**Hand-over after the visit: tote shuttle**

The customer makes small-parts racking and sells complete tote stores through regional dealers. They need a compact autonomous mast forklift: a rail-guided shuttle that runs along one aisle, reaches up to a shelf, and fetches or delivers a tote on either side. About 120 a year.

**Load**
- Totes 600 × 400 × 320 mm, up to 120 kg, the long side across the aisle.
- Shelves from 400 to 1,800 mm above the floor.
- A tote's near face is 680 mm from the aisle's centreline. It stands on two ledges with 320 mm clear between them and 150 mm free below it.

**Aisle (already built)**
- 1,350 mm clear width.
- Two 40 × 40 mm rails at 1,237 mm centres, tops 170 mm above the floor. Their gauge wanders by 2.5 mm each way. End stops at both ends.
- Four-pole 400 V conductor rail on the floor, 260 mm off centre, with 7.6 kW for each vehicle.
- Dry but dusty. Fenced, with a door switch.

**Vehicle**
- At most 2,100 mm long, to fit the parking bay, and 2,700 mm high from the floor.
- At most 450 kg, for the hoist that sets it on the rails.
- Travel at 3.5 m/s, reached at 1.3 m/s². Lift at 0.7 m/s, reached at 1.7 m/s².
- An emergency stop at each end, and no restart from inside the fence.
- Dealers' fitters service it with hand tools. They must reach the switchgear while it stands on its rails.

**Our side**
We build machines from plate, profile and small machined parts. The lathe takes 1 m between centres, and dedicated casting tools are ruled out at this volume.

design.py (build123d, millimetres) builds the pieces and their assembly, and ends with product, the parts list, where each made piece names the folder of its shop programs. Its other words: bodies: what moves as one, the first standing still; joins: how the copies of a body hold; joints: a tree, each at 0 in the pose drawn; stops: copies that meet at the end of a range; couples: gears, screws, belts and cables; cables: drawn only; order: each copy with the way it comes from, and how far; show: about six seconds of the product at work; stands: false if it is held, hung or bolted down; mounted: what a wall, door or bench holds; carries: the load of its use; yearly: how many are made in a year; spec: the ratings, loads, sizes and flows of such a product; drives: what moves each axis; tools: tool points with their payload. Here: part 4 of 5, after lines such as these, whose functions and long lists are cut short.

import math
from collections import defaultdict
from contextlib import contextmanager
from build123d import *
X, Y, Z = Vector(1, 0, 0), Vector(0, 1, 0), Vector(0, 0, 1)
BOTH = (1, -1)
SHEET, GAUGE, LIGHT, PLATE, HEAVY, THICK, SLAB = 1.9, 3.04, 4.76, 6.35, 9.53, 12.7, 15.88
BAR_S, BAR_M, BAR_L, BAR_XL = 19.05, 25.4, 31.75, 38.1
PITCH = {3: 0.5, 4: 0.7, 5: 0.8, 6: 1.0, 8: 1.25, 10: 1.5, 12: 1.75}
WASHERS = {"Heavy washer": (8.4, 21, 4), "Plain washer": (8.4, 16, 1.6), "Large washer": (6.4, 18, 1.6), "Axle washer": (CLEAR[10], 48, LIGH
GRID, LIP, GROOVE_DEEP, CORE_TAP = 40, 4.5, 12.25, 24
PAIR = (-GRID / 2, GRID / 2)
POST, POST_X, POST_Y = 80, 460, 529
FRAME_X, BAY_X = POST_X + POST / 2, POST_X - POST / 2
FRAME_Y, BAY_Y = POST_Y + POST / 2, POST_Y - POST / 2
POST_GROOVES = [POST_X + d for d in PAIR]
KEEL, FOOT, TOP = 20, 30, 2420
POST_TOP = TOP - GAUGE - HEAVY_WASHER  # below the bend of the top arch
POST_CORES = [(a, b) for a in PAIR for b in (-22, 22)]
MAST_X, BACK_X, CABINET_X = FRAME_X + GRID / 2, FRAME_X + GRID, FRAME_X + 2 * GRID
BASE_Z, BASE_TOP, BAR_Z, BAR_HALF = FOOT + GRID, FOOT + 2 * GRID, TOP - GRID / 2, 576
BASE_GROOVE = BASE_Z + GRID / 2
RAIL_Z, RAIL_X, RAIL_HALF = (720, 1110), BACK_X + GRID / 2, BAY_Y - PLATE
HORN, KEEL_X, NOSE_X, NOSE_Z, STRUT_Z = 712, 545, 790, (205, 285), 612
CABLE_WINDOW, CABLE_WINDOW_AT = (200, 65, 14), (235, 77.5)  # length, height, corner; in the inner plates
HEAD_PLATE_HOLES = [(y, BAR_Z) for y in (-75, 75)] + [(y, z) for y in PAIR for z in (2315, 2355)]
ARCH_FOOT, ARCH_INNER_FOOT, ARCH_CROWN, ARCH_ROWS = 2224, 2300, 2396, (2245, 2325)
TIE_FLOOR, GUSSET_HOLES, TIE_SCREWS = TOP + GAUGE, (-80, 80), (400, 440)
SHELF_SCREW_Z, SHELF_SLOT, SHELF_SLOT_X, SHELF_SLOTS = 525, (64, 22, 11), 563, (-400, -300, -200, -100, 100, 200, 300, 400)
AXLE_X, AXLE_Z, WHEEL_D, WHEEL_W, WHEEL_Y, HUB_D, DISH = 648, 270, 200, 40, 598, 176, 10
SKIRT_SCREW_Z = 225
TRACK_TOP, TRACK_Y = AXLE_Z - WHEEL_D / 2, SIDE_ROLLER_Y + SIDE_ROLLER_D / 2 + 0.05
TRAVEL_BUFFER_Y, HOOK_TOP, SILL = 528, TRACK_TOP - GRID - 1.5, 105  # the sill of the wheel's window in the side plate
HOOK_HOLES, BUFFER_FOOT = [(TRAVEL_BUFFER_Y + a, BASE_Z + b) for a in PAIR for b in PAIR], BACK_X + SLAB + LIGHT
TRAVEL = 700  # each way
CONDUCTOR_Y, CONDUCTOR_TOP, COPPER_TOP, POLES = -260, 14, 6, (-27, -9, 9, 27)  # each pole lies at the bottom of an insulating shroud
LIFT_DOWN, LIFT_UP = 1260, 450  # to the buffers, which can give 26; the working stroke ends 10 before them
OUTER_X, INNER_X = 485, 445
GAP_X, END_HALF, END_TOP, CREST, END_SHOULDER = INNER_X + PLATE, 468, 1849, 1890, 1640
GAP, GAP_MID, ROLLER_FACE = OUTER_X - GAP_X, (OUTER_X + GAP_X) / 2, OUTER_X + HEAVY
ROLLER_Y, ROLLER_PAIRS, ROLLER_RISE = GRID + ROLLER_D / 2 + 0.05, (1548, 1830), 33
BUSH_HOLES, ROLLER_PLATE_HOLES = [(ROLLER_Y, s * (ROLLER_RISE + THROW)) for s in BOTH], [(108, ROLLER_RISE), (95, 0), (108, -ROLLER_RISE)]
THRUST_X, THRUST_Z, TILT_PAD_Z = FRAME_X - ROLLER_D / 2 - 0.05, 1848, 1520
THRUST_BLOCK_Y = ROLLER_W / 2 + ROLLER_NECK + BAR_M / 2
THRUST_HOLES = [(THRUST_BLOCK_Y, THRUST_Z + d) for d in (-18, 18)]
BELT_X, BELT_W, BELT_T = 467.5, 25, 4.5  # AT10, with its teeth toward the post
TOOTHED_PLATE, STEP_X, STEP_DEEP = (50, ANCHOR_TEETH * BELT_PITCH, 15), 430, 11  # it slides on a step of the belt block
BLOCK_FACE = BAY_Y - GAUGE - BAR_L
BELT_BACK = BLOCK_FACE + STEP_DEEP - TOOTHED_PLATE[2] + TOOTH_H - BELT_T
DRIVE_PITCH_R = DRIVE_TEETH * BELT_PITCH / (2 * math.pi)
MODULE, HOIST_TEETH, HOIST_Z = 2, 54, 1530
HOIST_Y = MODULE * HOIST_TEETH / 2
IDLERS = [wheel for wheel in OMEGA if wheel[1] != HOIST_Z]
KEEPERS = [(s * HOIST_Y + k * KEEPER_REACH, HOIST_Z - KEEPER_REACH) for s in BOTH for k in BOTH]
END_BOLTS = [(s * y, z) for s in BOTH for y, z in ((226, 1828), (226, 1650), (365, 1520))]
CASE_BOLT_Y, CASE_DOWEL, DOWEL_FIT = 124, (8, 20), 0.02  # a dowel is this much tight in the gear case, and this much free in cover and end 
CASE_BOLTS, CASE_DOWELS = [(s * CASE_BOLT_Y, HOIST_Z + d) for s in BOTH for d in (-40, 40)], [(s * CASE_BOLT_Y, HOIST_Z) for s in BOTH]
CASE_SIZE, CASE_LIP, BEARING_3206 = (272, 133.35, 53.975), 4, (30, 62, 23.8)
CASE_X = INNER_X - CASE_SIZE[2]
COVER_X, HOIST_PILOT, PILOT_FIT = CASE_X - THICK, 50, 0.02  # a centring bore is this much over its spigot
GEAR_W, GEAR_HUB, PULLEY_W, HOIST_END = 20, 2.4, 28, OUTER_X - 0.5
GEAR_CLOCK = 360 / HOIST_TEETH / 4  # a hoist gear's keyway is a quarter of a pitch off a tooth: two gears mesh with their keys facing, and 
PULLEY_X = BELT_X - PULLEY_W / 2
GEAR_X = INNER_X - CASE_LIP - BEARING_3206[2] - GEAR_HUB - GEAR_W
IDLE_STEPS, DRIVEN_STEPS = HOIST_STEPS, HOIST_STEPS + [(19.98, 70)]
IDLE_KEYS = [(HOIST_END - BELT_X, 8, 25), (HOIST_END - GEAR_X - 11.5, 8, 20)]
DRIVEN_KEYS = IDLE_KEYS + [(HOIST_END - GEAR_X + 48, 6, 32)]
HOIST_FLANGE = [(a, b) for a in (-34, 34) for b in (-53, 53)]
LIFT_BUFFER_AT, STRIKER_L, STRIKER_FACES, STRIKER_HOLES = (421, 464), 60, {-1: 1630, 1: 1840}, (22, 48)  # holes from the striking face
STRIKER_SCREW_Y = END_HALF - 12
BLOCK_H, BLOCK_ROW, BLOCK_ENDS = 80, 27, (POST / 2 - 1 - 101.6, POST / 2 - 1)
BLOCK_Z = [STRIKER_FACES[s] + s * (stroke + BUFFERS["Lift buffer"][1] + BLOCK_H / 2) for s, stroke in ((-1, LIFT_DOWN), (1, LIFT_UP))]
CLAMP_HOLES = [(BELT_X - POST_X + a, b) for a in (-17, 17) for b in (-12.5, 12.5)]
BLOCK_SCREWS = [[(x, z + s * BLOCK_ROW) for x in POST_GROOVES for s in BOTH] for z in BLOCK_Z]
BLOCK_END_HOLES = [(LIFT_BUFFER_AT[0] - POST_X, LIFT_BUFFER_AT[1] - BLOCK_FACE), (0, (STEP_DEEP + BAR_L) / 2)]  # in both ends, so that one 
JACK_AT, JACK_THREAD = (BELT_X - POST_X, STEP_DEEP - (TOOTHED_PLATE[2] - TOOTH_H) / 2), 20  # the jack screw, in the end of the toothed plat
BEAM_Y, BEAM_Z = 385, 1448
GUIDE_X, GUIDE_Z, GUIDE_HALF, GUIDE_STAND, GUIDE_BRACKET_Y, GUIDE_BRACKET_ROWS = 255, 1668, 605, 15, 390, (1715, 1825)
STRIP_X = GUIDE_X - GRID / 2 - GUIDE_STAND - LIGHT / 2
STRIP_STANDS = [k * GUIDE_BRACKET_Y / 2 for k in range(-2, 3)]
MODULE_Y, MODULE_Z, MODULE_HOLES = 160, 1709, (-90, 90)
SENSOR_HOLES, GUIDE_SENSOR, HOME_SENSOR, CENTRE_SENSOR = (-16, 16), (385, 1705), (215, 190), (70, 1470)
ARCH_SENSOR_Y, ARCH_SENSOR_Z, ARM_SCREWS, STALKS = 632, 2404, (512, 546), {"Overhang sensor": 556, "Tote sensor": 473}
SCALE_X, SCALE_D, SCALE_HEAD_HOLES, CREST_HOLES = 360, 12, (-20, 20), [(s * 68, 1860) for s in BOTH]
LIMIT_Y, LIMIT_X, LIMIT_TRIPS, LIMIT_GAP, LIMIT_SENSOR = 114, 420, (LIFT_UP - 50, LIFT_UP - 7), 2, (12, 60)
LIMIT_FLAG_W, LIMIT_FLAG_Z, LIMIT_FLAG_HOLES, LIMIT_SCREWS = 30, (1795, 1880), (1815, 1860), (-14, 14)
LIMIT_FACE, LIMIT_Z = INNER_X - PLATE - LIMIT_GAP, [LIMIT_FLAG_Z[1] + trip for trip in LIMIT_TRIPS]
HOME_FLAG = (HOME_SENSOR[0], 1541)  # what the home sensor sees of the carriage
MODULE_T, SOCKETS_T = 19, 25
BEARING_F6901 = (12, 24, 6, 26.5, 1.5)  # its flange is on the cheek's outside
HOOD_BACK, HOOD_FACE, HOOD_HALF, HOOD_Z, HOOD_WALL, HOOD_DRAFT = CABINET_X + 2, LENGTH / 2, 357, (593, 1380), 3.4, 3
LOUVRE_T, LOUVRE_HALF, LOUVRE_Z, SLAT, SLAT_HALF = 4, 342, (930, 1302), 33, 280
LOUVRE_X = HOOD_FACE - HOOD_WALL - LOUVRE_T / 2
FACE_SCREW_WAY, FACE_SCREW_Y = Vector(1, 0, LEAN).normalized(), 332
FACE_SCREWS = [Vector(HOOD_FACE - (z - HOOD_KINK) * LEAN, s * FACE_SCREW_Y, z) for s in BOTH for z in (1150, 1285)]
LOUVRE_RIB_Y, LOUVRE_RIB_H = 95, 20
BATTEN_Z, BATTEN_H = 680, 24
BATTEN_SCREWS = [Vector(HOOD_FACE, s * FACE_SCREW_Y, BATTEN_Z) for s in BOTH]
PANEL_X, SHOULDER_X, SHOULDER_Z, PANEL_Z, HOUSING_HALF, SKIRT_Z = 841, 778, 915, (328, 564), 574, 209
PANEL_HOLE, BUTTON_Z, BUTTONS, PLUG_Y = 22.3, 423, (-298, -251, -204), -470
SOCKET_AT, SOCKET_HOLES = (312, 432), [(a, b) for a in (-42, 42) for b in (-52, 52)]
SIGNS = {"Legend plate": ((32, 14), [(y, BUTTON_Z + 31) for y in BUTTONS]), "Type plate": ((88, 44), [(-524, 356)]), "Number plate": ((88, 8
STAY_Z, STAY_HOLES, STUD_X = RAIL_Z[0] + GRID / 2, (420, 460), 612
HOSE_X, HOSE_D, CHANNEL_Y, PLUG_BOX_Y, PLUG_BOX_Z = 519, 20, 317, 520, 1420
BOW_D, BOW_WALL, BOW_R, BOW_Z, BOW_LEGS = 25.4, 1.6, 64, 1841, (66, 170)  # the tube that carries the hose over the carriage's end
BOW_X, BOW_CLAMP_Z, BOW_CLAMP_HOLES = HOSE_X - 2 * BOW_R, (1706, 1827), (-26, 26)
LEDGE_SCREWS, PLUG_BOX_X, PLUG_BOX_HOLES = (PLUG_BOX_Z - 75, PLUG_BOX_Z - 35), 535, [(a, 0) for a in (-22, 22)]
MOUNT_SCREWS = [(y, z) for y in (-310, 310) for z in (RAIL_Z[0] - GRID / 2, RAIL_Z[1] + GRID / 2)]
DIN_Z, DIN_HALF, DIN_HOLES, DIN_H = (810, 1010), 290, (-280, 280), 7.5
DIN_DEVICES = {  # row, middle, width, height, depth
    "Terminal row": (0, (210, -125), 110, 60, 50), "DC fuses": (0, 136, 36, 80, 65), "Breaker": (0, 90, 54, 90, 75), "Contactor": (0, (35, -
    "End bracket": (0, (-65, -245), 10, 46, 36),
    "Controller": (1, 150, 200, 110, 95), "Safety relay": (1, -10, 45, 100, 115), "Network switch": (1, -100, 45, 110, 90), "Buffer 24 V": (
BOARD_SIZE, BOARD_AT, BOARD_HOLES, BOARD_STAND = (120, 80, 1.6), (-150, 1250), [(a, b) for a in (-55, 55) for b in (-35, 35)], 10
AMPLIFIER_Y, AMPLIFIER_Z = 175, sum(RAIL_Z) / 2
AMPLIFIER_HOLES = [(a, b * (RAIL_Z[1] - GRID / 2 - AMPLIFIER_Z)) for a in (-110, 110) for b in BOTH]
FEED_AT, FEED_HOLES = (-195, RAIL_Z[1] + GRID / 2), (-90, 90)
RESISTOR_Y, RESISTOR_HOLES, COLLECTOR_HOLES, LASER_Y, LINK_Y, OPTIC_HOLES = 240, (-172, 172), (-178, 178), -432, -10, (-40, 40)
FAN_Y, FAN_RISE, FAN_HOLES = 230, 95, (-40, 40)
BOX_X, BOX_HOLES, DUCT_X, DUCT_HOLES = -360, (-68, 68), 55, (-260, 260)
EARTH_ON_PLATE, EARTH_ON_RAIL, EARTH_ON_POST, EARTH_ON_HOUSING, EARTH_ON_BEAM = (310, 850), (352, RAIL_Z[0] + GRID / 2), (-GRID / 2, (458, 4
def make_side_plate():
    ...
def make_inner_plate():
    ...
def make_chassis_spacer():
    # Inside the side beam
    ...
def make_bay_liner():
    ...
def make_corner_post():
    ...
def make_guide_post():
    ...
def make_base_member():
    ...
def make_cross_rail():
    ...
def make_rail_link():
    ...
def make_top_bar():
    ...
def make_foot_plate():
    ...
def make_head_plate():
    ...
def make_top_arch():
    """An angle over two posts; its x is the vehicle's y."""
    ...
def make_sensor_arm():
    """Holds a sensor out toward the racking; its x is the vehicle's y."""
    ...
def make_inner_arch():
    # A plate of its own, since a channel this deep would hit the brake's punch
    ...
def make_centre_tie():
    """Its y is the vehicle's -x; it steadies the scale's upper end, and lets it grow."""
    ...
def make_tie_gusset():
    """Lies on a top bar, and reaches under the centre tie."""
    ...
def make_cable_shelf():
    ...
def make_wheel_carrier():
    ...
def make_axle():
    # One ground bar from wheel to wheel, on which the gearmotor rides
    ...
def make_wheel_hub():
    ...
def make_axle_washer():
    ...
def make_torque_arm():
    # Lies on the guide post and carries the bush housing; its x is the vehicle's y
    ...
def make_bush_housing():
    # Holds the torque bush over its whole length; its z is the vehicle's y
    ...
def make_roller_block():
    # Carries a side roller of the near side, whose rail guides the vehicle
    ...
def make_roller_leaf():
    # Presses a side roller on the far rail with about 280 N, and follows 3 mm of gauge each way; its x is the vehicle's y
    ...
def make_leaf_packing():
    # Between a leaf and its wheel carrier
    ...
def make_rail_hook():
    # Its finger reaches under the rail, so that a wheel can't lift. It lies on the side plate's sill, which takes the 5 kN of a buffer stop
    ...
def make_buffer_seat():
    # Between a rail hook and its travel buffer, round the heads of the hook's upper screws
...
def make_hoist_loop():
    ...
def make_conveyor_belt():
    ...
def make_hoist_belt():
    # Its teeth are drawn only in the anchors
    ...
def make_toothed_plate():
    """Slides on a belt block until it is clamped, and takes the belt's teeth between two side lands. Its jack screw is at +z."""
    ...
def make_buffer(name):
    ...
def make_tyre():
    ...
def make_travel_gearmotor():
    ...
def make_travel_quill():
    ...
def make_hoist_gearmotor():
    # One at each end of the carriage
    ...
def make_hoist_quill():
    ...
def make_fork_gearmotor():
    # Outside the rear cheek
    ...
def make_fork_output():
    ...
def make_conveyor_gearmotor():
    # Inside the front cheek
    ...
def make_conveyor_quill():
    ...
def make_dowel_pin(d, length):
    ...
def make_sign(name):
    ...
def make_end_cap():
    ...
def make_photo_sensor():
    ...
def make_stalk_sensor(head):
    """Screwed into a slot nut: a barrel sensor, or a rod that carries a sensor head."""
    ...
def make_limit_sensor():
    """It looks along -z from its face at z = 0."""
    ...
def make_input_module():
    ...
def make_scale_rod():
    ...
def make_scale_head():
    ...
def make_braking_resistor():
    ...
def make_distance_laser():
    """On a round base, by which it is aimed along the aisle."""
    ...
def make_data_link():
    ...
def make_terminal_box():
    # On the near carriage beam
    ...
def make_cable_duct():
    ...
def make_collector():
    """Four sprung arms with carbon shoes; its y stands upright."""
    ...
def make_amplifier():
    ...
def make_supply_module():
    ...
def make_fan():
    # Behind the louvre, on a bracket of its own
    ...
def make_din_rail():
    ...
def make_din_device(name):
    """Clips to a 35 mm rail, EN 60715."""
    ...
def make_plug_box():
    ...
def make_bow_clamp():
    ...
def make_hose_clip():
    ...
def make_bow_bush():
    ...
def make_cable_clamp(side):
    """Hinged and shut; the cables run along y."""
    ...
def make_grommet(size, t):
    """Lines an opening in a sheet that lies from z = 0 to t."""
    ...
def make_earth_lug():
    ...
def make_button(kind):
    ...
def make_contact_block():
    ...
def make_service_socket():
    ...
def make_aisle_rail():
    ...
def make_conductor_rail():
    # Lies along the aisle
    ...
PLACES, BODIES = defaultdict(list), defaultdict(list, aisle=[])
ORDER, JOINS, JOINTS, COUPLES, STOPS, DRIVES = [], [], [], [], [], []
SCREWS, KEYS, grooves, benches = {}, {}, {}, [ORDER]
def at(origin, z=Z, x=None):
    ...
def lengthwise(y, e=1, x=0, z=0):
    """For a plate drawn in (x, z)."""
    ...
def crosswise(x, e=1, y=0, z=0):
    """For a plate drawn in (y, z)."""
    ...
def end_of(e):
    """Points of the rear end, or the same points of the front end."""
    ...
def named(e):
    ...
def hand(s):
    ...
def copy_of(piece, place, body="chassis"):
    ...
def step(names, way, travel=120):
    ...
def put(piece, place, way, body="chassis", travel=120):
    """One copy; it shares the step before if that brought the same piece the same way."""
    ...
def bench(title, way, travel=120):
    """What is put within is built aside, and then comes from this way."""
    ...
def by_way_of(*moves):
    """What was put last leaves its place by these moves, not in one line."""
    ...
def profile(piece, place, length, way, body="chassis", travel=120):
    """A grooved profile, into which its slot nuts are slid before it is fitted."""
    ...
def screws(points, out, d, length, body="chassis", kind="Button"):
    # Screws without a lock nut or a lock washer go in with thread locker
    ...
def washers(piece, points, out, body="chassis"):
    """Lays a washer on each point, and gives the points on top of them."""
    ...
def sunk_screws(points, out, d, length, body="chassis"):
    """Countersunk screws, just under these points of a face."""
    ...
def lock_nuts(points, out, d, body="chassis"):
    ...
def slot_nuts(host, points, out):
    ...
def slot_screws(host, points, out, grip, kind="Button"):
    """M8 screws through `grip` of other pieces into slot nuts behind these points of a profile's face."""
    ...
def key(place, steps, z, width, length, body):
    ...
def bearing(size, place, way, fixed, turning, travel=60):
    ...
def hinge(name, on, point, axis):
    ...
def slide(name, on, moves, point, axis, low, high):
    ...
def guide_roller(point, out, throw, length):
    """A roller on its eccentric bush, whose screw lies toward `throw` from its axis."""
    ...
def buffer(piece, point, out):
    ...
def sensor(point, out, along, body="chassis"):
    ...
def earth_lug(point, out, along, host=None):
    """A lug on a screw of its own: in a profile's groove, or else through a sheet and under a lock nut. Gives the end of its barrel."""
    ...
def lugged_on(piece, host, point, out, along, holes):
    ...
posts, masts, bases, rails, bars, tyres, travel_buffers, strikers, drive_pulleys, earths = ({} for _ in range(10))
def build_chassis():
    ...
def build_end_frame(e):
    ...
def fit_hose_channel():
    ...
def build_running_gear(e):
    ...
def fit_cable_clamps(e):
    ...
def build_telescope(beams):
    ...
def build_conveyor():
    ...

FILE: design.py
def build_side_guide(e):
    p, out = end_of(e), e * X
    for s in BOTH:
        put("Guide bracket", lengthwise(s * GUIDE_BRACKET_Y, e), Z, "carriage")
        sunk_screws([(e * GAP_X, s * GUIDE_BRACKET_Y, z) for z in GUIDE_BRACKET_ROWS], out, 5, 16, "carriage")
        sensor((e * GUIDE_SENSOR[0], s * (GUIDE_BRACKET_Y + HEAVY / 2), GUIDE_SENSOR[1]), s * Y, -s * X, "carriage")
    if e < 0:
        guide = put("Side guide", at(p(GUIDE_X, 0, GUIDE_Z), Y, Z), -out, "carriage", 60)
    else:
        guide = profile("Side guide", at(p(GUIDE_X, 0, GUIDE_Z), Y, Z), 2 * GUIDE_HALF, -out, "carriage", 60)
        for piece, y, way in [("Overhang sensor", 0, Z), *[(*stalk, Z) for stalk in STALKS.items()], *[("Tote sensor", s * STALKS["Overhang sensor"], -Z) for s in BOTH]]:
            slot_nuts(guide, [foot := Vector(GUIDE_X, y, GUIDE_Z) + way * GRID / 2], way)
            put(piece, at(foot, way), way, "carriage", 20)
    for s in BOTH:
        JOINS.append([put("End cap", at((e * GUIDE_X, s * (GUIDE_HALF - 3), GUIDE_Z), s * Y), s * Y, "carriage", 15), guide, "press"])
    for y in STRIP_STANDS:
        put("Guide sleeve", at(p(GUIDE_X - GRID / 2, y, GUIDE_Z), -out), -out, "carriage", 20)
    put("Guide strip", at((0, 0, GUIDE_Z), Y, out), -out, "carriage", 40)
    sunk_screws([p(STRIP_X - LIGHT / 2, y, GUIDE_Z) for y in STRIP_STANDS], -out, 5, 70, "carriage")
    lock_nuts(washers("Shaft washer", [p(GUIDE_X + GRID / 2, y, GUIDE_Z) for y in STRIP_STANDS[1:-1]], out, "carriage"), out, 5, "carriage")


def build_carriage_end(e):
    """Every pin and spacer is screwed to one plate before the other plate goes on."""
    p, out = end_of(e), e * X
    for s in BOTH:
        for way, z in STRIKER_FACES.items():
            strikers[e, s * e, way] = put("Lift striker", at(p(INNER_X - BAR_XL / 2, s * LIFT_BUFFER_AT[1], z), -way * Z, -way * s * out), -out, "carriage", 40)
            sunk_screws([p(GAP_X, s * STRIKER_SCREW_Y, z - way * d) for d in STRIKER_HOLES], out, 8, 55, "carriage")
    lock_nuts([p(INNER_X - BAR_XL, y, z) for y, z in STRIKER_SCREWS], -out, 8, "carriage")
    for piece, holes in (("Idler pin", IDLER_HOLES), ("Plate spacer", END_BOLTS)):
        for y, z in holes:
            put(piece, at(p(GAP_X, y, z), out), out, "carriage", 40)
            sunk_screws([p(INNER_X, y, z)], -out, 8, 20, "carriage")
    for s in BOTH:
        for k, (y, z, _, side) in enumerate(IDLERS):
            joint = hinge(f"{named(e)} {hand(s * e)} idler {k + 1}", "carriage", p(BELT_X, s * y, z), out)
            put("Hoist idler" if side > 0 else "Back idler", at(p(GAP_MID, s * y, z), out), out, joint, 40)
    with bench(f"{named(e)} thrust roller", out, 70):
        put("Thrust block", at(p(GAP_MID, THRUST_BLOCK_Y, THRUST_Z), out, -Z), Z, "carriage")
        guide_roller(p(THRUST_X, THRUST_BLOCK_Y - BAR_M / 2, THRUST_Z), -e * Y, Z, 50)
    screws([p(INNER_X, y, z) for y, z in THRUST_HOLES], -out, 6, 20, "carriage")
    with bench(f"{named(e)} outer end plate", out, 40):
        put("Outer end plate", crosswise(e * (OUTER_X + HEAVY / 2), e), Z, "carriage")
        for y, z in CASE_BOLTS + KEEPERS:
            put("Plate spacer", at(p(GAP_X, y, z), out), -out, "carriage", 40)
            sunk_screws([p(ROLLER_FACE, y, z)], out, 8, 25, "carriage")
    sunk_screws([p(ROLLER_FACE, y, z) for y, z in IDLER_HOLES + END_BOLTS], out, 8, 25, "carriage")
    screws([p(ROLLER_FACE, y, z) for y, z in THRUST_HOLES], out, 6, 25, "carriage")
    put("Tilt pad", crosswise(e * (ROLLER_FACE + LIGHT / 2), e, 0, TILT_PAD_Z), out, "carriage", 20)
    sunk_screws([p(ROLLER_FACE + LIGHT, d, TILT_PAD_Z) for d in PAIR], out, 5, 14, "carriage")
    for s in BOTH:
        for z in ROLLER_PAIRS:
            put("Roller plate", at(p(ROLLER_FACE + HEAVY / 2, 0, z), s * out, s * e * Y), out, "carriage", 20)
            screws([p(ROLLER_FACE + HEAVY, s * y, z + d) for y, d in ROLLER_PLATE_HOLES], out, 8, 18, "carriage")
            for way in BOTH:
                guide_roller(p(ROLLER_FACE + HEAVY, s * ROLLER_Y, z + way * ROLLER_RISE), out, way * Z, 45)


def build_hoist(e):
    """One gearmotor turns two pulleys against each other; they climb the two belts of this end."""
    p, out = end_of(e), e * X
    sorts = {-1: ("Driven shaft", DRIVEN_STEPS, DRIVEN_KEYS), 1: ("Counter shaft", IDLE_STEPS, IDLE_KEYS)}
    shafts = {s: hinge(f"{named(e)} {sorts[s][0].lower()}", "carriage", p(BELT_X, s * HOIST_Y, HOIST_Z), out) for s in BOTH}
    on_shaft = lambda s, x, way=1: at(p(x, s * HOIST_Y, HOIST_Z), out * way, -s * e * Y)
    gears, spindles = {}, {}
    with bench(f"{named(e)} gear case", -out, 60):
        case = put("Gear case", at(p(CASE_X, 0, HOIST_Z), -out, Y), Z, "carriage")
        for tip, way in ((CASE_X - 10, -out), (INNER_X + 6, out)):
            JOINS.extend([put("Case dowel", at(p(tip, y, z), -way), way, "carriage", 20), case, "press"] for y, z in CASE_DOWELS)
        for s in BOTH:
            piece, steps, keys = sorts[s]
            outer, inner = bearing("3206", on_shaft(s, INNER_X - CASE_LIP, -1), -out, "carriage", shafts[s])
            spindles[s] = put(piece, on_shaft(s, HOIST_END, -1), out, shafts[s], 130)
            key(on_shaft(s, HOIST_END, -1), steps, *keys[1], shafts[s])
            JOINS.extend([[outer, case, "press"], [inner, spindles[s], "press"]])
        for s in BOTH:
            gears[s] = put("Hoist gear", on_shaft(s, GEAR_X) * Rot(0, 0, -GEAR_CLOCK), -out, shafts[s], 100)
            JOINS.append([put("Circlip", on_shaft(s, GEAR_X, -1), -out, shafts[s], 80), spindles[s], "snap"])
        key(on_shaft(-1, HOIST_END, -1), DRIVEN_STEPS, *DRIVEN_KEYS[2], shafts[-1])
        put("Gear cover", crosswise(e * (CASE_X - THICK / 2), -e, 0, HOIST_Z), -out, "carriage", 80)
        for s in BOTH:
            key(on_shaft(s, HOIST_END, -1), sorts[s][1], *sorts[s][2][0], shafts[s])
            drive_pulleys[e, s * e] = shafts[s], put("Hoist pulley", on_shaft(s, BELT_X), out, shafts[s], 40)
            JOINS.append([put("Circlip", on_shaft(s, PULLEY_X + PULLEY_W), out, shafts[s], 10), spindles[s], "snap"])
    COUPLES.append({"follows": shafts[1], "drive": shafts[-1], "ratio": -1, "between": [gears[1], gears[-1]]})
    screws(washers("Plain washer", [p(COVER_X, y, z) for y, z in CASE_BOLTS], -out, "carriage"), -out, 8, 90, "carriage", "Cap")
    motor = [copy_of("Hoist gearmotor", at(p(COVER_X, -HOIST_Y, HOIST_Z), -Z, out), "carriage"), copy_of("Hoist quill", on_shaft(-1, COVER_X + 4, -1), shafts[-1])]
    step(motor, -out, 66)
    screws([p(COVER_X - 10, a - HOIST_Y, HOIST_Z + b) for a, b in HOIST_FLANGE], -out, 8, 20, "carriage")
    if e > 0:  # both gearmotors drive the axis, 2 x 4.8 N m x 16 on pulleys of 79.6, and only the rear one is named
        DRIVES.append({"joint": "lift", "by": motor, "rated": 3580, "peak": 4200, "speed": 800, "brake": True})  # each amplifier holds the peak of its two belts to 2100 N

def build_carriage():
    slide("lift", "chassis", "carriage", (0, 0, HOIST_Z), Z, -LIFT_DOWN, LIFT_UP)
    with bench("carriage", Z, 1100):
        beams = {}
        for e in BOTH:
            put("Inner end plate", crosswise(e * (INNER_X + PLATE / 2), e), e * X, "carriage")
            for s in BOTH:
                if s not in beams:
                    beams[s] = profile("Carriage beam", crosswise(0, 1, s * BEAM_Y, BEAM_Z), 2 * INNER_X, -X, "carriage")
                screws([(e * GAP_X, s * BEAM_Y + d, BEAM_Z) for d in PAIR], e * X, 8, 25, "carriage")
        build_telescope(beams)
        build_conveyor()
        for e in BOTH:
            build_side_guide(e)
            build_carriage_end(e)
            build_hoist(e)
        for s in BOTH:
            put("Input module", at((INNER_X, s * MODULE_Y, MODULE_Z), -X), -X, "carriage", 30)
            screws([(INNER_X - MODULE_T, s * MODULE_Y + d, MODULE_Z) for d in MODULE_HOLES], -X, 5, 25, "carriage")
        with bench("read head", X, 40):
            put("Crest bracket", at((0, 0, 0), Z, -X), Z, "carriage")
            put("Scale head", at((-SCALE_X, 0, CREST - GAUGE)), -Z, "carriage", 30)
            screws([(-SCALE_X, y, CREST) for y in SCALE_HEAD_HOLES], Z, 5, 12, "carriage")
        screws([(GAUGE - INNER_X, y, z) for y, z in CREST_HOLES], X, 5, 10, "carriage")
        put("Limit flag", crosswise(PLATE / 2 - INNER_X, 1, LIMIT_Y), X, "carriage", 20)
        sunk_screws([(PLATE - INNER_X, LIMIT_Y, z) for z in LIMIT_FLAG_HOLES], X, 5, 12, "carriage")
        put("Guide sleeve", at((ROLLER_FACE, *HOME_FLAG), X), X, "carriage", 20)
        screws([(ROLLER_FACE + GUIDE_STAND, *HOME_FLAG)], X, 5, 25, "carriage")
        with bench("hose bow", Z, 220):
            bow = put("Hose bow", at((-HOSE_X, -CHANNEL_Y, BOW_Z)), Z, "carriage")
            for z in BOW_CLAMP_Z[::-1]:
                JOINS.append([put("Bow clamp", crosswise(-INNER_X, 1, -CHANNEL_Y, z), -Z, "carriage", BOW_LEGS[1]), bow, "clamp"])
            for x, leg in zip((HOSE_X, BOW_X), BOW_LEGS):
                JOINS.append([put("Bow bush", at((-x, -CHANNEL_Y, BOW_Z - leg), -Z), -Z, "carriage", 15), bow, "press"])
        screws([(PLATE - INNER_X, -y, z) for y, z in BOW_HOLES], X, 5, 12, "carriage")
        earths["beam"] = earth_lug((EARTH_ON_BEAM, GRID - BEAM_Y, BEAM_Z), Y, X, beams[-1])
        lugged_on("Terminal box", beams[-1], (BOX_X, GRID - BEAM_Y, BEAM_Z), Y, -X, BOX_HOLES)
        lugged_on("Cable duct", beams[-1], (DUCT_X, -BEAM_Y - GRID / 2, BEAM_Z - GRID / 2), -Z, X, DUCT_HOLES)


def build_top_frame():
    put("Rod holder", at((0, 0, FOOT - PLATE / 2), Z, Y), -Z, travel=20)
    slot_screws(bases[-1], [(-MAST_X, d, FOOT) for d in PAIR], -Z, PLATE - 0.05, "Countersunk")
    put("Scale rod", at((-SCALE_X, 0, FOOT)), Z, travel=1900)
    for s in BOTH:
        seats = washers("Heavy washer", [(e * POST_X + a, s * POST_Y + b, POST_TOP) for e in BOTH for a, b in POST_CORES], Z)
        put("Top arch", at((0, 0, 0), Z, -s * Y), Z, travel=220)
        screws([seat + Z * GAUGE for seat in seats], Z, 6, 20)
        for e in BOTH:
            slot_screws(posts[e, s], [(e * x, s * FRAME_Y, z) for x in POST_GROOVES for z in ARCH_ROWS], s * Y, GAUGE)
        put("Inner arch", lengthwise(s * (BAY_Y - GAUGE / 2)), -s * Y)
        put("Sensor arm", at((0, 0, 0), Z, s * Y), Z, travel=50)
        screws([(0, s * y, TOP + LIGHT) for y in ARM_SCREWS], Z, 5, 14)
        lock_nuts([(0, s * y, TOP - GAUGE) for y in ARM_SCREWS], -Z, 5)
        sensor((0, s * ARCH_SENSOR_Y, ARCH_SENSOR_Z), s * Y, -s * X)
    for e in BOTH:
        p, out = end_of(e), e * X
        bars[e] = profile("Top bar", at(p(MAST_X, 0, BAR_Z), Y, Z), 2 * BAR_HALF, Z)
        screws(washers("Heavy washer", [p(BACK_X, s * POST_Y, BAR_Z) for s in BOTH], out), out, 8, 55)
        put("Head plate", crosswise(e * (BACK_X + LIGHT / 2), e), out)
        slot_screws(bars[e], [p(BACK_X, y, z) for y, z in HEAD_PLATE_HOLES[:2]], out, LIGHT)
        slot_screws(masts[e], [p(BACK_X, y, z) for y, z in HEAD_PLATE_HOLES[2:]], out, LIGHT)
        for s in BOTH:
            JOINS.append([put("End cap", at((e * MAST_X, s * BAR_HALF, BAR_Z), s * Y), s * Y, travel=15), bars[e], "press"])
        put("Tie gusset", at((0, 0, TOP + GAUGE / 2), Z, -e * Y), Z, travel=20)
        slot_screws(bars[e], [p(MAST_X, y, TOP) for y in GUSSET_HOLES], Z, GAUGE)
    put("Centre tie", at((0, 0, 0), Z, Y), Z)
    for e in BOTH:
        slot_screws(bars[e], [(e * MAST_X, 0, TOP)], Z, GAUGE + SHEET)
        screws([(e * x, 0, TIE_FLOOR + SHEET) for x in TIE_SCREWS], Z, 5, 14)
        lock_nuts([(e * x, 0, TOP) for x in TIE_SCREWS], -Z, 5)
        by_way_of(-50 * Z, 150 * Y)
    with bench("limit sensors", -Z, 60):
        put("Limit bracket", at((0, LIMIT_Y, 0), Z, -X), Z)
        for z in LIMIT_Z:
            put("Limit sensor", at((-LIMIT_FACE, LIMIT_Y, z), X), X, travel=25)
        for s in BOTH:
            for z in LIMIT_Z:
                put("Sensor nut", at((s * LIGHT / 2 - LIMIT_X, LIMIT_Y, z), s * X), s * X, travel=50)
    slot_screws(bars[-1], [(-MAST_X, LIMIT_Y + d, TOP - GRID) for d in LIMIT_SCREWS], -Z, LIGHT)


def hang_belt(e, s):
    inward, q = -s * Y, lambda x, y, z: Vector(e * x, s * y, z)
    on_post = lambda z: at(q(POST_X, BLOCK_FACE, z), e * s * Z, e * X)
    for z, holes, way, limit in zip(BLOCK_Z, BLOCK_SCREWS, (-1, 1), (-LIFT_DOWN, LIFT_UP)):
        put("Belt block", on_post(z), inward, travel=40)
        slot_screws(posts[e, s], [q(x, BAY_Y, row) for x, row in holes], inward, GAUGE + BAR_L - STEP_DEEP - 0.05, "Countersunk")
        STOPS.append({"joint": "lift", "at": limit, "between": [strikers[e, s, way], buffer("Lift buffer", q(*LIFT_BUFFER_AT, z - way * BLOCK_H / 2), -way * Z)]})
        outward, on_jack = way * Z, lambda a, b: q(POST_X + a, BLOCK_FACE + b, z + way * (BLOCK_H / 2 + PLATE))
        put("Jack plate", on_post(z + way * (BLOCK_H + PLATE) / 2), outward, travel=20)
        screws([on_jack(*hole) for hole in BLOCK_END_HOLES], outward, 8, 20)
        put("Toothed plate", at(q(BELT_X, BLOCK_FACE + STEP_DEEP, z), outward, s * way * X), inward, travel=30)
        screws([on_jack(*JACK_AT)], outward, 6, 25, kind="Cap")
    belt, loop = copy_of("Hoist belt", at(q(BELT_X, BELT_BACK, 0), Z, s * X)), copy_of("Hoist loop", at(q(BELT_X, 0, 0), s * X, s * Y), "carriage")
    benches[-1].append({"put": [belt, loop], "in_place": "threaded"})
    for z in BLOCK_Z:
        put("Clamp plate", lengthwise(s * (BELT_BACK - LIGHT / 2), e, e * POST_X, z), inward, travel=30)
        screws([q(POST_X + a, BELT_BACK - LIGHT, z + b) for a, b in CLAMP_HOLES], inward, 5, 30)
    if s == -e:  # the driven pulley climbs its belt by its teeth, which aren't drawn
        spindle, wheel = drive_pulleys[e, s]
        COUPLES.append({"follows": spindle, "drive": "lift", "ratio": -math.degrees(1 / DRIVE_PITCH_R), "between": [wheel, loop], "friction": True})


def build_electrics():
    p, face = end_of(-1), CABINET_X + SHEET
    with bench("switchgear", -X, 60):
        plate = put("Mounting plate", crosswise(-CABINET_X - SHEET / 2, -1), Z)
        studs = [p(CABINET_X, BOARD_AT[0] + a, BOARD_AT[1] + b) for a, b in BOARD_HOLES]
        JOINS.extend([put("Standoff", at(stud, -X), X, travel=15), plate, "press"] for stud in studs)
        put("Fuse board", crosswise(-CABINET_X - BOARD_STAND, -1, -BOARD_AT[0], BOARD_AT[1]), -X, travel=20)
        screws([stud - X * (BOARD_STAND + BOARD_SIZE[2]) for stud in studs], -X, 3, 6)
        for row, z in enumerate(DIN_Z):
            rail = put("DIN rail", crosswise(-face, -1, 0, z), -X, travel=20)
            screws([p(face + 1, y, z) for y in DIN_HOLES], -X, 4, 10)
            lock_nuts([p(CABINET_X, y, z) for y in DIN_HOLES], X, 4)
            for name, (on, middles, *_) in DIN_DEVICES.items():
                for y in (middles if isinstance(middles, tuple) else (middles,)) * (on == row):
                    JOINS.append([put(name, crosswise(-face, -1, -y, z), -X, travel=20), rail, "snap"])
        earths["plate"] = earth_lug(p(face, *EARTH_ON_PLATE), -X, Z)
    earths["rail"] = earth_lug(p(CABINET_X, *EARTH_ON_RAIL), -X, Z, rails[-1, RAIL_Z[0]])
    for y, z in MOUNT_SCREWS:
        slot_screws(rails[-1, RAIL_Z[z > AMPLIFIER_Z]], [p(CABINET_X, y, z)], -X, SHEET)
    for s in BOTH:
        put("Amplifier", crosswise(CABINET_X, 1, s * AMPLIFIER_Y, AMPLIFIER_Z), X, travel=40)
        for a, b in AMPLIFIER_HOLES:
            slot_screws(rails[1, RAIL_Z[b > 0]], [(CABINET_X, s * AMPLIFIER_Y + a, AMPLIFIER_Z + b)], X, 3)
    lugged_on("Supply module", rails[1, RAIL_Z[1]], (CABINET_X, *FEED_AT), X, Y, FEED_HOLES)
    for e, under in ((1, 0), (-1, SHEET)):
        put("Fan", crosswise(e * (CABINET_X + under), e, e * FAN_Y, FEED_AT[1]), e * X, travel=30)
        slot_screws(rails[e, RAIL_Z[1]], [(e * CABINET_X, e * FAN_Y + d, FEED_AT[1]) for d in FAN_HOLES], e * X, under + 3)
    lugged_on("Braking resistor", bases[1], (BACK_X, RESISTOR_Y, BASE_GROOVE), X, Y, RESISTOR_HOLES)
    for e in BOTH:
        lugged_on("Collector", bases[e], (e * BACK_X, CONDUCTOR_Y, BASE_GROOVE), e * X, e * Y, COLLECTOR_HOLES)
    for piece, y in (("Distance laser", LASER_Y), ("Data link", LINK_Y)):
        lugged_on(piece, bases[-1], p(BACK_X, y, BASE_GROOVE), -X, -Y, OPTIC_HOLES)
    with bench("home switch", -X, 60):
        put("Switch bracket", crosswise(FRAME_X - LIGHT / 2, 1, HOME_SENSOR[0]), Z)
        sensor((FRAME_X, *HOME_SENSOR), X, Z)
    slot_screws(bases[1], [(FRAME_X, HOME_SENSOR[0] + d, BASE_GROOVE) for d in (-15, 15)], -X, LIGHT)
    put("Plug ledge", at((0, 0, 0), Z, -Y), -X)
    slot_screws(posts[-1, -1], [p(POST_GROOVES[1], BAY_Y, z) for z in LEDGE_SCREWS], Y, LIGHT)
    put("Plug box", at(p(PLUG_BOX_X, PLUG_BOX_Y, PLUG_BOX_Z)), Z, travel=30)
    screws([p(PLUG_BOX_X + a, PLUG_BOX_Y, PLUG_BOX_Z - LIGHT) for a, _ in PLUG_BOX_HOLES], -Z, 5, 14)


def build_housing(e):
    p, out = end_of(e), e * X
    for s in BOTH:
        put("Housing stay", at((0, 0, STAY_Z), s * Y, out), out)
        slot_screws(rails[e, RAIL_Z[0]], [(e * CABINET_X, s * y, STAY_Z) for y in STAY_HOLES], out, GAUGE)
    with bench(f"{named(e)} housing", out, 450):
        front = put("Housing front", at((0, 0, 0), Z, out), Z)
        for s in BOTH:
            with bench(f"{named(e)} {hand(s)} housing cheek", s * Y):
                cheek = put("Housing cheek", lengthwise(s * (HOUSING_HALF - SHEET / 2), e), Z)
                JOINS.append([put("Clinch stud", at((e * STUD_X, s * HOUSING_HALF, STAY_Z), -s * Y), s * Y, travel=20), cheek, "press"])
            JOINS.append([cheek, front, "weld"])  # a corner seam, TIG welded and ground flush
        earths["housing", e] = earth_lug(p(*EARTH_ON_HOUSING, PANEL_Z[0] + SHEET / 2), Z, e * Y)
        face = lambda y, z=BUTTON_Z, x=0: crosswise(e * (PANEL_X + SHEET / 2 + x), e, e * y, z)
        for name, (_, places) in SIGNS.items():
            JOINS.extend([put(name, face(*place), out, travel=10), front, "glue"] for place in places)
        put("Stop legend", face(0), out, travel=10)
        for name, y in zip(("Stop", "Lamp", "Halt", "Start"), (0, *BUTTONS)):
            put(f"{name} button", face(y, x=name == "Stop"), out, travel=20)
            put(f"{name} contacts", face(y, x=-SHEET), -out, travel=20)
        put("Blanking plug", face(PLUG_Y), out, travel=20)
        put("Button nut", face(PLUG_Y, x=-SHEET), -out, travel=20)
        put("Service socket", face(*SOCKET_AT), out, travel=45)
        holes = [p(PANEL_X + SHEET / 2, SOCKET_AT[0] + a, SOCKET_AT[1] + b) for a, b in SOCKET_HOLES]
        screws([hole + out * 6 for hole in holes], out, 4, 14)
        lock_nuts([hole - out * SHEET for hole in holes], -out, 4)
    screws([p(NOSE_X + SHEET, s * (FRAME_Y - HEAVY / 2), SKIRT_SCREW_Z) for s in BOTH], out, 5, 12)
    for s in BOTH:
        lock_nuts(washers("Large washer", [(e * STUD_X, s * (HOUSING_HALF - SHEET - GAUGE), STAY_Z)], -s * Y), -s * Y, 6)
    for s in BOTH:
        put("Buffer seat", crosswise(e * (BUFFER_FOOT - LIGHT / 2), e, s * TRAVEL_BUFFER_Y, BASE_GROOVE), out, travel=20)
        travel_buffers[e, s] = buffer("Travel buffer", (e * BUFFER_FOOT, s * TRAVEL_BUFFER_Y, BASE_GROOVE), out)


def build_hood(e):
    """It comes off by itself: two screws, and a lift over the housing's sill."""
    p, out = end_of(e), e * X
    end, up = at((0, 0, 0), Z, out), p(*HOOD_SCREW_WAY)
    for s, point in zip(BOTH, HOOD_SCREWS):
        with bench(f"{named(e)} {hand(e * s)} hood prop", Z, 30):
            prop = put("Hood prop", at(p(0, point.Y, 0), Z, out), Z)
            JOINS.append([put("Clinch nut", at(p(*point) - up * (HOOD_WALL + LIGHT), -up), -up, travel=10), prop, "press"])
        slot_screws(rails[e, RAIL_Z[1]], [p(RAIL_X, point.Y, RAIL_Z[1] + GRID)], Z, LIGHT)
    with bench(f"{named(e)} hood", out):
        hood, louvre = put("Hood", end, Z), put("Louvre", end, -out, travel=360)
        JOINS.append([louvre, hood, "glue"])
        JOINS.extend([put("Louvre rib", lengthwise(s * LOUVRE_RIB_Y, e), -out, travel=360), louvre, "glue"] for s in BOTH)
        way = p(*FACE_SCREW_WAY)
        screws([p(*point) for point in FACE_SCREWS], way, 4, 14)
        lock_nuts([p(*point) - way * (HOOD_WALL + LOUVRE_T) for point in FACE_SCREWS], -way, 4)
        put("Hood batten", crosswise(e * LOUVRE_X, e, 0, BATTEN_Z), -out, travel=360)
        screws([p(*point) for point in BATTEN_SCREWS], out, 4, 14)
        lock_nuts([p(*point) - out * (HOOD_WALL + LOUVRE_T) for point in BATTEN_SCREWS], -out, 4)
    by_way_of(16 * Z, 380 * out)
    screws(washers("Large washer", [p(*point) for point in HOOD_SCREWS], up), up, 6, 14)


def set_on_rails():
    # The rails belong to the racking, and the finished vehicle is run on to them from the aisle's end
    slide("travel", "aisle", "chassis", (0, 0, TRACK_TOP), X, -TRAVEL, TRAVEL)
    track = {s: put("Aisle rail", at((0, s * TRACK_Y, 0), Z, s * X), s * Y, "aisle") for s in BOTH}
    put("Conductor rail", at((0, CONDUCTOR_Y, 0)), -Z, "aisle", 30)
    for e in BOTH:
        COUPLES.append({"follows": f"{named(e)} axle", "drive": "travel", "ratio": math.degrees(2 / WHEEL_D), "between": [tyres[e, -1], track[-1]], "friction": True})
        STOPS.append({"joint": "travel", "at": e * TRAVEL, "between": [travel_buffers[e, -1], track[-1]]})


build_chassis()
for e in BOTH:
    build_end_frame(e)
    build_running_gear(e)
    fit_cable_clamps(e)
fit_hose_channel()
build_carriage()
build_top_frame()
build_electrics()
for e in BOTH:
    for s in BOTH:
        hang_belt(e, s)
for e in BOTH:
    build_housing(e)
    build_hood(e)
set_on_rails()
JOINTS.sort(key=lambda joint: (["travel", "lift", "fork", "deck", joint["name"]]).index(joint["name"]))


def copies(piece, shape):
    return [place * shape for place in PLACES[piece]]


if __name__ == "__main__":
    assembly = Compound(children=[
        *copies("Side plate", make_side_plate()),  # Side plate
        *copies("Base member", make_base_member()),  # Base member
        *copies("Corner post", make_corner_post()),  # Corner post
        *copies("Slot nut", make_slot_nut()),  # Slot nut
        *copies("Chassis spacer", make_chassis_spacer()),  # Chassis spacer
        *copies("Bay liner", make_bay_liner()),  # Bay liner
        *copies("Inner plate", make_inner_plate()),  # Inner plate
        *copies("Edge guard", make_grommet(CABLE_WINDOW, GAUGE)),  # Edge guard
        *copies("Guide post", make_guide_post()),  # Guide post
        *copies("Foot plate", make_foot_plate()),  # Foot plate
        *copies("Rail link", make_rail_link()),  # Rail link
        *copies("Cross rail", make_cross_rail()),  # Cross rail
        *copies("Heavy washer", ring(*WASHERS["Heavy washer"])),  # Heavy washer
        *copies("Cable shelf", make_cable_shelf()),  # Cable shelf
        *copies("Grommet", make_grommet(SHELF_SLOT, SHEET)),  # Grommet
        *copies("Earth lug", make_earth_lug()),  # Earth lug
        *copies("Wheel carrier", make_wheel_carrier()),  # Wheel carrier
        *copies("Leaf packing", make_leaf_packing()),  # Leaf packing
        *copies("Roller leaf", make_roller_leaf()),  # Roller leaf
        *copies("Side roller", make_roller("Side roller")),  # Side roller
        *copies("Side roller stud", make_roller_stud("Side roller")),  # Side roller stud
        *copies("Lock nut M8", make_lock_nut(8)),  # Lock nut M8
        *copies("Rail hook", make_rail_hook()),  # Rail hook
        *copies("Roller block", make_roller_block()),  # Roller block
        *copies("Torque arm", make_torque_arm()),  # Torque arm
        *copies("Bush housing", make_bush_housing()),  # Bush housing
        *copies("Torque bush", make_torque_bush()),  # Torque bush
        *copies("Travel gearmotor", make_travel_gearmotor()),  # Travel gearmotor
        *copies("Travel quill", make_travel_quill()),  # Travel quill
        *copies("Axle", make_axle()),  # Axle
        *copies("Key 10x8x63", make_key(10, 63)),  # Key 10x8x63
        *copies("Set screw", make_set_screw(8, 12)),  # Set screw
        *copies("Flange bearing", make_flange_bearing()),  # Flange bearing
        *copies("Flange bearing ring", make_flange_bearing_ring()),  # Flange bearing ring
        *copies("Bearing set screw", make_set_screw(6, 6)),  # Bearing set screw
        *copies("Key 10x8x22", make_key(10, 22)),  # Key 10x8x22
        *copies("Wheel hub", make_wheel_hub()),  # Wheel hub
        *copies("Tyre", make_tyre()),  # Tyre
        *copies("Axle washer", make_axle_washer()),  # Axle washer
        *copies("Lock washer M10", ring(*WASHERS["Lock washer M10"])),  # Lock washer M10
        *copies("Near cable clamp", make_cable_clamp(-1)),  # Near cable clamp
        *copies("Far cable clamp", make_cable_clamp(1)),  # Far cable clamp
        *copies("Hose channel", make_hose_channel()),  # Hose channel
        *copies("Hose clip", make_hose_clip()),  # Hose clip
        *copies("Hose guard", make_hose_guard()),  # Hose guard
        *copies("Inner end plate", make_inner_end_plate()),  # Inner end plate
        *copies("Carriage beam", make_carriage_beam()),  # Carriage beam
        *copies("Fork tie", make_fork_tie()),  # Fork tie
        *copies("Stop sleeve", ring(8.4, 16, 12)),  # Stop sleeve
        *copies("Rack", make_rack()),  # Rack
        *copies("Middle stage", make_middle_stage()),  # Middle stage
        *copies("Fork flag", make_fork_flag()),  # Fork flag
        *copies("Doubling pinion", make_doubling_pinion()),  # Doubling pinion
        *copies("Dowel pin", make_dowel_pin(8, 60)),  # Dowel pin
        *copies("Pinion block", make_pinion_block()),  # Pinion block
        *copies("Deck rib", make_deck_rib()),  # Deck rib
        *copies("Deck roller", make_roller("Deck roller")),  # Deck roller
        *copies("Deck roller stud", make_roller_stud("Deck roller")),  # Deck roller stud
        *copies("Fork deck", make_fork_deck()),  # Fork deck
        *copies("Fork cheek", make_fork_cheek()),  # Fork cheek
        *copies("Cam roller", make_roller("Cam roller")),  # Cam roller
        *copies("Cam roller stud", make_roller_stud("Cam roller")),  # Cam roller stud
        *copies("Idler sleeve", make_idler_sleeve()),  # Idler sleeve
        *copies("End pulley", make_end_pulley()),  # End pulley
        *copies("Snub roller", make_snub_roller()),  # Snub roller
        *copies("Fork gearmotor", make_fork_gearmotor()),  # Fork gearmotor
        *copies("Fork output shaft", make_fork_output()),  # Fork output shaft
        *copies("Key 5x5x25", make_key(5, 25)),  # Key 5x5x25
        *copies("Fork pinion", make_fork_pinion()),  # Fork pinion
        *copies("Shaft washer", ring(*WASHERS["Shaft washer"])),  # Shaft washer
        *copies("Lock washer M5", ring(*WASHERS["Lock washer M5"])),  # Lock washer M5
        *copies("Centring ring", make_centring_ring()),  # Centring ring
        *copies("Conveyor gearmotor", make_conveyor_gearmotor()),  # Conveyor gearmotor
        *copies("Conveyor quill", make_conveyor_quill()),  # Conveyor quill
        *copies("Photo sensor", make_photo_sensor()),  # Photo sensor
        *copies("Conveyor shaft", make_conveyor_shaft()),  # Conveyor shaft
        *copies("Bearing F6901 outer ring", make_bearing_ring(BEARING_F6901, True)),  # Bearing F6901 outer ring
        *copies("Bearing F6901 inner ring", make_bearing_ring(BEARING_F6901, False)),  # Bearing F6901 inner ring
        *copies("Key 4x4x20", make_key(4, 20)),  # Key 4x4x20
        *copies("Conveyor pulley", make_conveyor_pulley()),  # Conveyor pulley
        *copies("Bed rail", make_bed_rail()),  # Bed rail
        *copies("Slider bed", make_slider_bed()),  # Slider bed
        *copies("Large washer", ring(*WASHERS["Large washer"])),  # Large washer
        *copies("Conveyor belt", make_conveyor_belt()),  # Conveyor belt
        *copies("Guide bracket", make_guide_bracket()),  # Guide bracket
        *copies("Side guide", make_side_guide()),  # Side guide
        *copies("Overhang sensor", make_stalk_sensor(True)),  # Overhang sensor
        *copies("Tote sensor", make_stalk_sensor(False)),  # Tote sensor
        *copies("End cap", make_end_cap()),  # End cap
        *copies("Guide sleeve", ring(5.3, 18, GUIDE_STAND)),  # Guide sleeve
        *copies("Guide strip", make_guide_strip()),  # Guide strip
        *copies("Lock nut M5", make_lock_nut(5)),  # Lock nut M5
        *copies("Lift striker", make_lift_striker()),  # Lift striker
        *copies("Idler pin", make_idler_pin()),  # Idler pin
        *copies("Plate spacer", make_plate_spacer()),  # Plate spacer
        *copies("Back idler", make_back_idler()),  # Back idler
        *copies("Hoist idler", make_hoist_idler()),  # Hoist idler
        *copies("Thrust block", make_thrust_block()),  # Thrust block
        *copies("Guide roller", make_guide_roller()),  # Guide roller
        *copies("Guide roller bush", make_guide_roller_bush()),  # Guide roller bush
        *copies("Outer end plate", make_outer_end_plate()),  # Outer end plate

        *copies("Tilt pad", make_tilt_pad()),  # Tilt pad
        *copies("Roller plate", make_roller_plate()),  # Roller plate
        *copies("Gear case", make_gear_case()),  # Gear case
        *copies("Case dowel", make_dowel_pin(*CASE_DOWEL)),  # Case dowel
        *copies("Bearing 3206 outer ring", make_bearing_ring(BEARING_3206, True)),  # Bearing 3206 outer ring
        *copies("Bearing 3206 inner ring", make_bearing_ring(BEARING_3206, False)),  # Bearing 3206 inner ring
        *copies("Counter shaft", make_counter_shaft()),  # Counter shaft
        *copies("Key 8x7x20", make_key(8, 20)),  # Key 8x7x20
        *copies("Key 8x7x25", make_key(8, 25)),  # Key 8x7x25
        *copies("Driven shaft", make_driven_shaft()),  # Driven shaft
        *copies("Hoist gear", make_hoist_gear()),  # Hoist gear
        *copies("Circlip", make_circlip()),  # Circlip
        *copies("Key 6x6x32", make_key(6, 32)),  # Key 6x6x32
        *copies("Gear cover", make_gear_cover()),  # Gear cover
        *copies("Hoist pulley", make_hoist_pulley()),  # Hoist pulley
        *copies("Hoist gearmotor", make_hoist_gearmotor()),  # Hoist gearmotor
        *copies("Hoist quill", make_hoist_quill()),  # Hoist quill
        *copies("Input module", make_input_module()),  # Input module
        *copies("Crest bracket", make_crest_bracket()),  # Crest bracket
        *copies("Scale head", make_scale_head()),  # Scale head
        *copies("Hose bow", make_hose_bow()),  # Hose bow
        *copies("Bow clamp", make_bow_clamp()),  # Bow clamp
        *copies("Bow bush", make_bow_bush()),  # Bow bush
        *copies("Terminal box", make_terminal_box()),  # Terminal box
        *copies("Cable duct", make_cable_duct()),  # Cable duct
        *copies("Rod holder", make_rod_holder()),  # Rod holder
        *copies("Scale rod", make_scale_rod()),  # Scale rod
        *copies("Top arch", make_top_arch()),  # Top arch
        *copies("Inner arch", make_inner_arch()),  # Inner arch
        *copies("Sensor arm", make_sensor_arm()),  # Sensor arm
        *copies("Top bar", make_top_bar()),  # Top bar
        *copies("Head plate", make_head_plate()),  # Head plate
        *copies("Tie gusset", make_tie_gusset()),  # Tie gusset
        *copies("Centre tie", make_centre_tie()),  # Centre tie
        *copies("Limit flag", make_limit_flag()),  # Limit flag
        *copies("Limit bracket", make_limit_bracket()),  # Limit bracket
        *copies("Limit sensor", make_limit_sensor()),  # Limit sensor
        *copies("Sensor nut", make_sensor_nut()),  # Sensor nut
        *copies("Mounting plate", make_mounting_plate()),  # Mounting plate
        *copies("Standoff", ring(3, 4.2, BOARD_STAND)),  # Standoff
        *copies("Fuse board", make_fuse_board()),  # Fuse board
        *copies("DIN rail", make_din_rail()),  # DIN rail
        *copies("Lock nut M4", make_lock_nut(4)),  # Lock nut M4
        *copies("Terminal row", make_din_device("Terminal row")),  # Terminal row
        *copies("DC fuses", make_din_device("DC fuses")),  # DC fuses
        *copies("Breaker", make_din_device("Breaker")),  # Breaker
        *copies("Contactor", make_din_device("Contactor")),  # Contactor
        *copies("Supply 24 V", make_din_device("Supply 24 V")),  # Supply 24 V
        *copies("End bracket", make_din_device("End bracket")),  # End bracket
        *copies("Controller", make_din_device("Controller")),  # Controller
        *copies("Safety relay", make_din_device("Safety relay")),  # Safety relay
        *copies("Network switch", make_din_device("Network switch")),  # Network switch
        *copies("Buffer 24 V", make_din_device("Buffer 24 V")),  # Buffer 24 V
        *copies("Amplifier", make_amplifier()),  # Amplifier
        *copies("Supply module", make_supply_module()),  # Supply module
        *copies("Fan", make_fan()),  # Fan
        *copies("Braking resistor", make_braking_resistor()),  # Braking resistor
        *copies("Collector", make_collector()),  # Collector
        *copies("Distance laser", make_distance_laser()),  # Distance laser
        *copies("Data link", make_data_link()),  # Data link
        *copies("Switch bracket", make_switch_bracket()),  # Switch bracket
        *copies("Plug ledge", make_plug_ledge()),  # Plug ledge
        *copies("Plug box", make_plug_box()),  # Plug box
        *copies("Belt block", make_belt_block()),  # Belt block
        *copies("Lift buffer", make_buffer("Lift buffer")),  # Lift buffer
        *copies("Toothed plate", make_toothed_plate()),  # Toothed plate
        *copies("Hoist loop", make_hoist_loop()),  # Hoist loop
        *copies("Hoist belt", make_hoist_belt()),  # Hoist belt
        *copies("Clamp plate", make_clamp_plate()),  # Clamp plate
        *copies("Jack plate", make_jack_plate()),  # Jack plate
        *copies("Housing stay", make_housing_stay()),  # Housing stay
        *copies("Housing front", make_housing_front()),  # Housing front
        *copies("Housing cheek", make_housing_cheek()),  # Housing cheek
        *copies("Clinch stud", make_clinch_stud()),  # Clinch stud
        *copies("Legend plate", make_sign("Legend plate")),  # Legend plate
        *copies("Type plate", make_sign("Type plate")),  # Type plate
        *copies("Number plate", make_sign("Number plate")),  # Number plate
        *copies("Stop legend", ring(PANEL_HOLE, 72, 1)),  # Stop legend
        *copies("Stop button", make_button("Stop button")),  # Stop button
        *copies("Stop contacts", make_contact_block()),  # Stop contacts
        *copies("Lamp button", make_button("Push button")),  # Lamp button
        *copies("Lamp contacts", make_contact_block()),  # Lamp contacts
        *copies("Halt button", make_button("Push button")),  # Halt button
        *copies("Halt contacts", make_contact_block()),  # Halt contacts
        *copies("Start button", make_button("Push button")),  # Start button
        *copies("Start contacts", make_contact_block()),  # Start contacts
        *copies("Blanking plug", make_button("Blanking plug")),  # Blanking plug
        *copies("Button nut", ring(22, 29, 6, -6)),  # Button nut
        *copies("Service socket", make_service_socket()),  # Service socket
        *copies("Lock nut M6", make_lock_nut(6)),  # Lock nut M6
        *copies("Buffer seat", make_buffer_seat()),  # Buffer seat
        *copies("Travel buffer", make_buffer("Travel buffer")),  # Travel buffer
        *copies("Hood prop", make_hood_prop()),  # Hood prop
        *copies("Clinch nut", make_clinch_nut()),  # Clinch nut
        *copies("Hood", make_hood()),  # Hood
        *copies("Louvre", make_louvre()),  # Louvre
        *copies("Louvre rib", make_louvre_rib()),  # Louvre rib
        *copies("Hood batten", make_hood_batten()),  # Hood batten
        *copies("Aisle rail", make_aisle_rail()),  # Aisle rail
        *copies("Conductor rail", make_conductor_rail()),  # Conductor rail
        *copies("Button screw M8x25", make_screw("Button", 8, 25)),  # Button screw M8x25
        *copies("Button screw M8x18", make_screw("Button", 8, 18)),  # Button screw M8x18
        *copies("Button screw M8x20", make_screw("Button", 8, 20)),  # Button screw M8x20
        *copies("Button screw M6x12", make_screw("Button", 6, 12)),  # Button screw M6x12
        *copies("Button screw M8x16", make_screw("Button", 8, 16)),  # Button screw M8x16
        *copies("Button screw M8x14", make_screw("Button", 8, 14)),  # Button screw M8x14
        *copies("Button screw M8x55", make_screw("Button", 8, 55)),  # Button screw M8x55
        *copies("Button screw M8x12", make_screw("Button", 8, 12)),  # Button screw M8x12
        *copies("Button screw M6x30", make_screw("Button", 6, 30)),  # Button screw M6x30
        *copies("Button screw M10x55", make_screw("Button", 10, 55)),  # Button screw M10x55
        *copies("Button screw M10x20", make_screw("Button", 10, 20)),  # Button screw M10x20
        *copies("Button screw M10x25", make_screw("Button", 10, 25)),  # Button screw M10x25
        *copies("Button screw M8x30", make_screw("Button", 8, 30)),  # Button screw M8x30
        *copies("Cap screw M8x25", make_screw("Cap", 8, 25)),  # Cap screw M8x25
        *copies("Button screw M5x25", make_screw("Button", 5, 25)),  # Button screw M5x25
        *copies("Cap screw M5x12", make_screw("Cap", 5, 12)),  # Cap screw M5x12
        *copies("Cap screw M8x20", make_screw("Cap", 8, 20)),  # Cap screw M8x20
        *copies("Button screw M5x20", make_screw("Button", 5, 20)),  # Button screw M5x20
        *copies("Countersunk screw M5x12", make_screw("Countersunk", 5, 12)),  # Countersunk screw M5x12
        *copies("Button screw M8x50", make_screw("Button", 8, 50)),  # Button screw M8x50
        *copies("Cap screw M8x65", make_screw("Cap", 8, 65)),  # Cap screw M8x65
        *copies("Button screw M6x20", make_screw("Button", 6, 20)),  # Button screw M6x20
        *copies("Button screw M5x12", make_screw("Button", 5, 12)),  # Button screw M5x12
        *copies("Button screw M4x20", make_screw("Button", 4, 20)),  # Button screw M4x20
        *copies("Countersunk screw M5x16", make_screw("Countersunk", 5, 16)),  # Countersunk screw M5x16
        *copies("Button screw M6x50", make_screw("Button", 6, 50)),  # Button screw M6x50
        *copies("Countersunk screw M5x70", make_screw("Countersunk", 5, 70)),  # Countersunk screw M5x70
        *copies("Countersunk screw M8x55", make_screw("Countersunk", 8, 55)),  # Countersunk screw M8x55
        *copies("Countersunk screw M8x20", make_screw("Countersunk", 8, 20)),  # Countersunk screw M8x20
        *copies("Countersunk screw M8x50", make_screw("Countersunk", 8, 50)),  # Countersunk screw M8x50
        *copies("Countersunk screw M8x25", make_screw("Countersunk", 8, 25)),  # Countersunk screw M8x25
        *copies("Button screw M6x25", make_screw("Button", 6, 25)),  # Button screw M6x25
        *copies("Countersunk screw M5x14", make_screw("Countersunk", 5, 14)),  # Countersunk screw M5x14
        *copies("Countersunk screw M8x45", make_screw("Countersunk", 8, 45)),  # Countersunk screw M8x45
        *copies("Plain washer", ring(*WASHERS["Plain washer"])),  # Plain washer
        *copies("Cap screw M8x90", make_screw("Cap", 8, 90)),  # Cap screw M8x90
        *copies("Button screw M5x10", make_screw("Button", 5, 10)),  # Button screw M5x10
        *copies("Countersunk screw M8x18", make_screw("Countersunk", 8, 18)),  # Countersunk screw M8x18
        *copies("Button screw M5x14", make_screw("Button", 5, 14)),  # Button screw M5x14
        *copies("Button screw M3x6", make_screw("Button", 3, 6)),  # Button screw M3x6
        *copies("Button screw M4x10", make_screw("Button", 4, 10)),  # Button screw M4x10
        *copies("Button screw M5x30", make_screw("Button", 5, 30)),  # Button screw M5x30
        *copies("Countersunk screw M8x35", make_screw("Countersunk", 8, 35)),  # Countersunk screw M8x35
        *copies("Cap screw M6x25", make_screw("Cap", 6, 25)),  # Cap screw M6x25
        *copies("Button screw M4x14", make_screw("Button", 4, 14)),  # Button screw M4x14
        *copies("Button screw M6x14", make_screw("Button", 6, 14)),  # Button screw M6x14
    ])


def made(material, finish, *names, **more):
    return {name: {"folder": name.lower().replace(" ", "_"), "material": material, "finish": finish, **more} for name in names}


def bought(title, material, finish, grams, *threads, **more):
    return {"bought": title, "material": material, "finish": finish, "grams": grams, **({"threads": list(threads)} if threads else {}), **more}


def thread(male, d, start, end, pitch=None):
    return {"male": male, "d": d, "pitch": pitch or PITCH[d], "from": list(start), "to": list(end)}


DARK, BLACK = "#4a4f53 paint", "#232527 paint"
TRAVEL_DRIVE = "servo gearmotor 400 V 2 kW, parallel-shaft gearbox 8:1, hollow shaft 31.75, spring brake, absolute encoder"
HOIST_DRIVE = "servo gearmotor 1.5 kW with built-in amplifier for 560 V DC, safe torque off and brake control, bevel gearbox 16:1, hollow shaft 20, spring brake, multi-turn encoder"
FORK_DRIVE = "servo gearmotor 400 W with built-in amplifier for 560 V DC, safe torque off, angle gearbox 20:1, brake, multi-turn encoder"
CONVEYOR_MOTOR = "servo gearmotor 630 W, 5500 rpm, with built-in amplifier for 560 V DC, safe torque off, angle gearbox 20:1, hollow shaft 15.9, centring recess 40, encoder"
AXLE_BEARING = "sealed self-aligning flange ball bearing unit UCFC206-20, bore 31.75, with a pilot and set screws"
HOIST_BELT = "open-ended timing belt AT10 x 25 with high-flex steel cords for back idlers of 80, rated 4250 N, cut from the roll"
GUIDE_ROLLER = "polyamide track roller 50 x 28, sealed, on an eccentric bush with a hexagon, for a screw M8"
ROLLER_TITLES = {"Side roller": ("polyurethane track roller 40 x 26, sealed, with a stud M8", "TPU", "#e2853f plastic", 50, 50),
                 "Cam roller": ("sealed cam roller 30 x 22 with a plastic side pad, stud M12", "steel", "steel", 90, 47),
                 "Deck roller": ("sealed cam roller 30 x 14 with a plastic side pad, stud M12", "steel", "steel", 55, 40)}
DIN_TITLES = {"Terminal row": ("terminal blocks 6 mm2 with earth terminals", 450), "Breaker": ("circuit breaker and isolator 400 V 25 A, 3 poles", 380), "Contactor": ("safety contactor 400 V 25 A with a mirror contact, coil 24 V with a varistor", 420),
              "Supply 24 V": ("fused power supply 400 V to 24 V 10 A", 900), "Controller": ("motion controller 24 V with inputs and outputs", 1100),
              "Safety relay": ("programmable safety relay 24 V, PL e, with two-channel stop inputs, a safe field bus port for a remote monitored reset, contactor feedback, timed outputs and a speed and position monitor", 300),
              "DC fuses": ("two-pole fuse holder with two fuses 10 x 38, 10 A, 1000 V DC", 130), "Buffer 24 V": ("supercapacitor buffer 24 V 10 A, 6 kJ, with a mains-fail contact", 1150),
              "End bracket": ("end bracket that grips the rail", 15), "Network switch": ("network switch 24 V, 8 ports", 350)}
BUTTON_TITLES = {"Stop": ("emergency stop 22 mm, 40 mm mushroom, twist release, 2 NC, 24 V", "#d0362a plastic", 30), "Lamp": ("push button 22 mm, white, 1 NO, lit 24 V", "#e8e8e8 plastic", 18),
                 "Halt": ("push button 22 mm, red, 1 NC, 24 V", "#d0502a plastic", 18), "Start": ("push button 22 mm, green, 1 NO, 24 V", "#6fa583 plastic", 18)}
BUTTON_THREAD = thread(True, 22, (0, 0, -13), (0, 0, 0), 1.5)
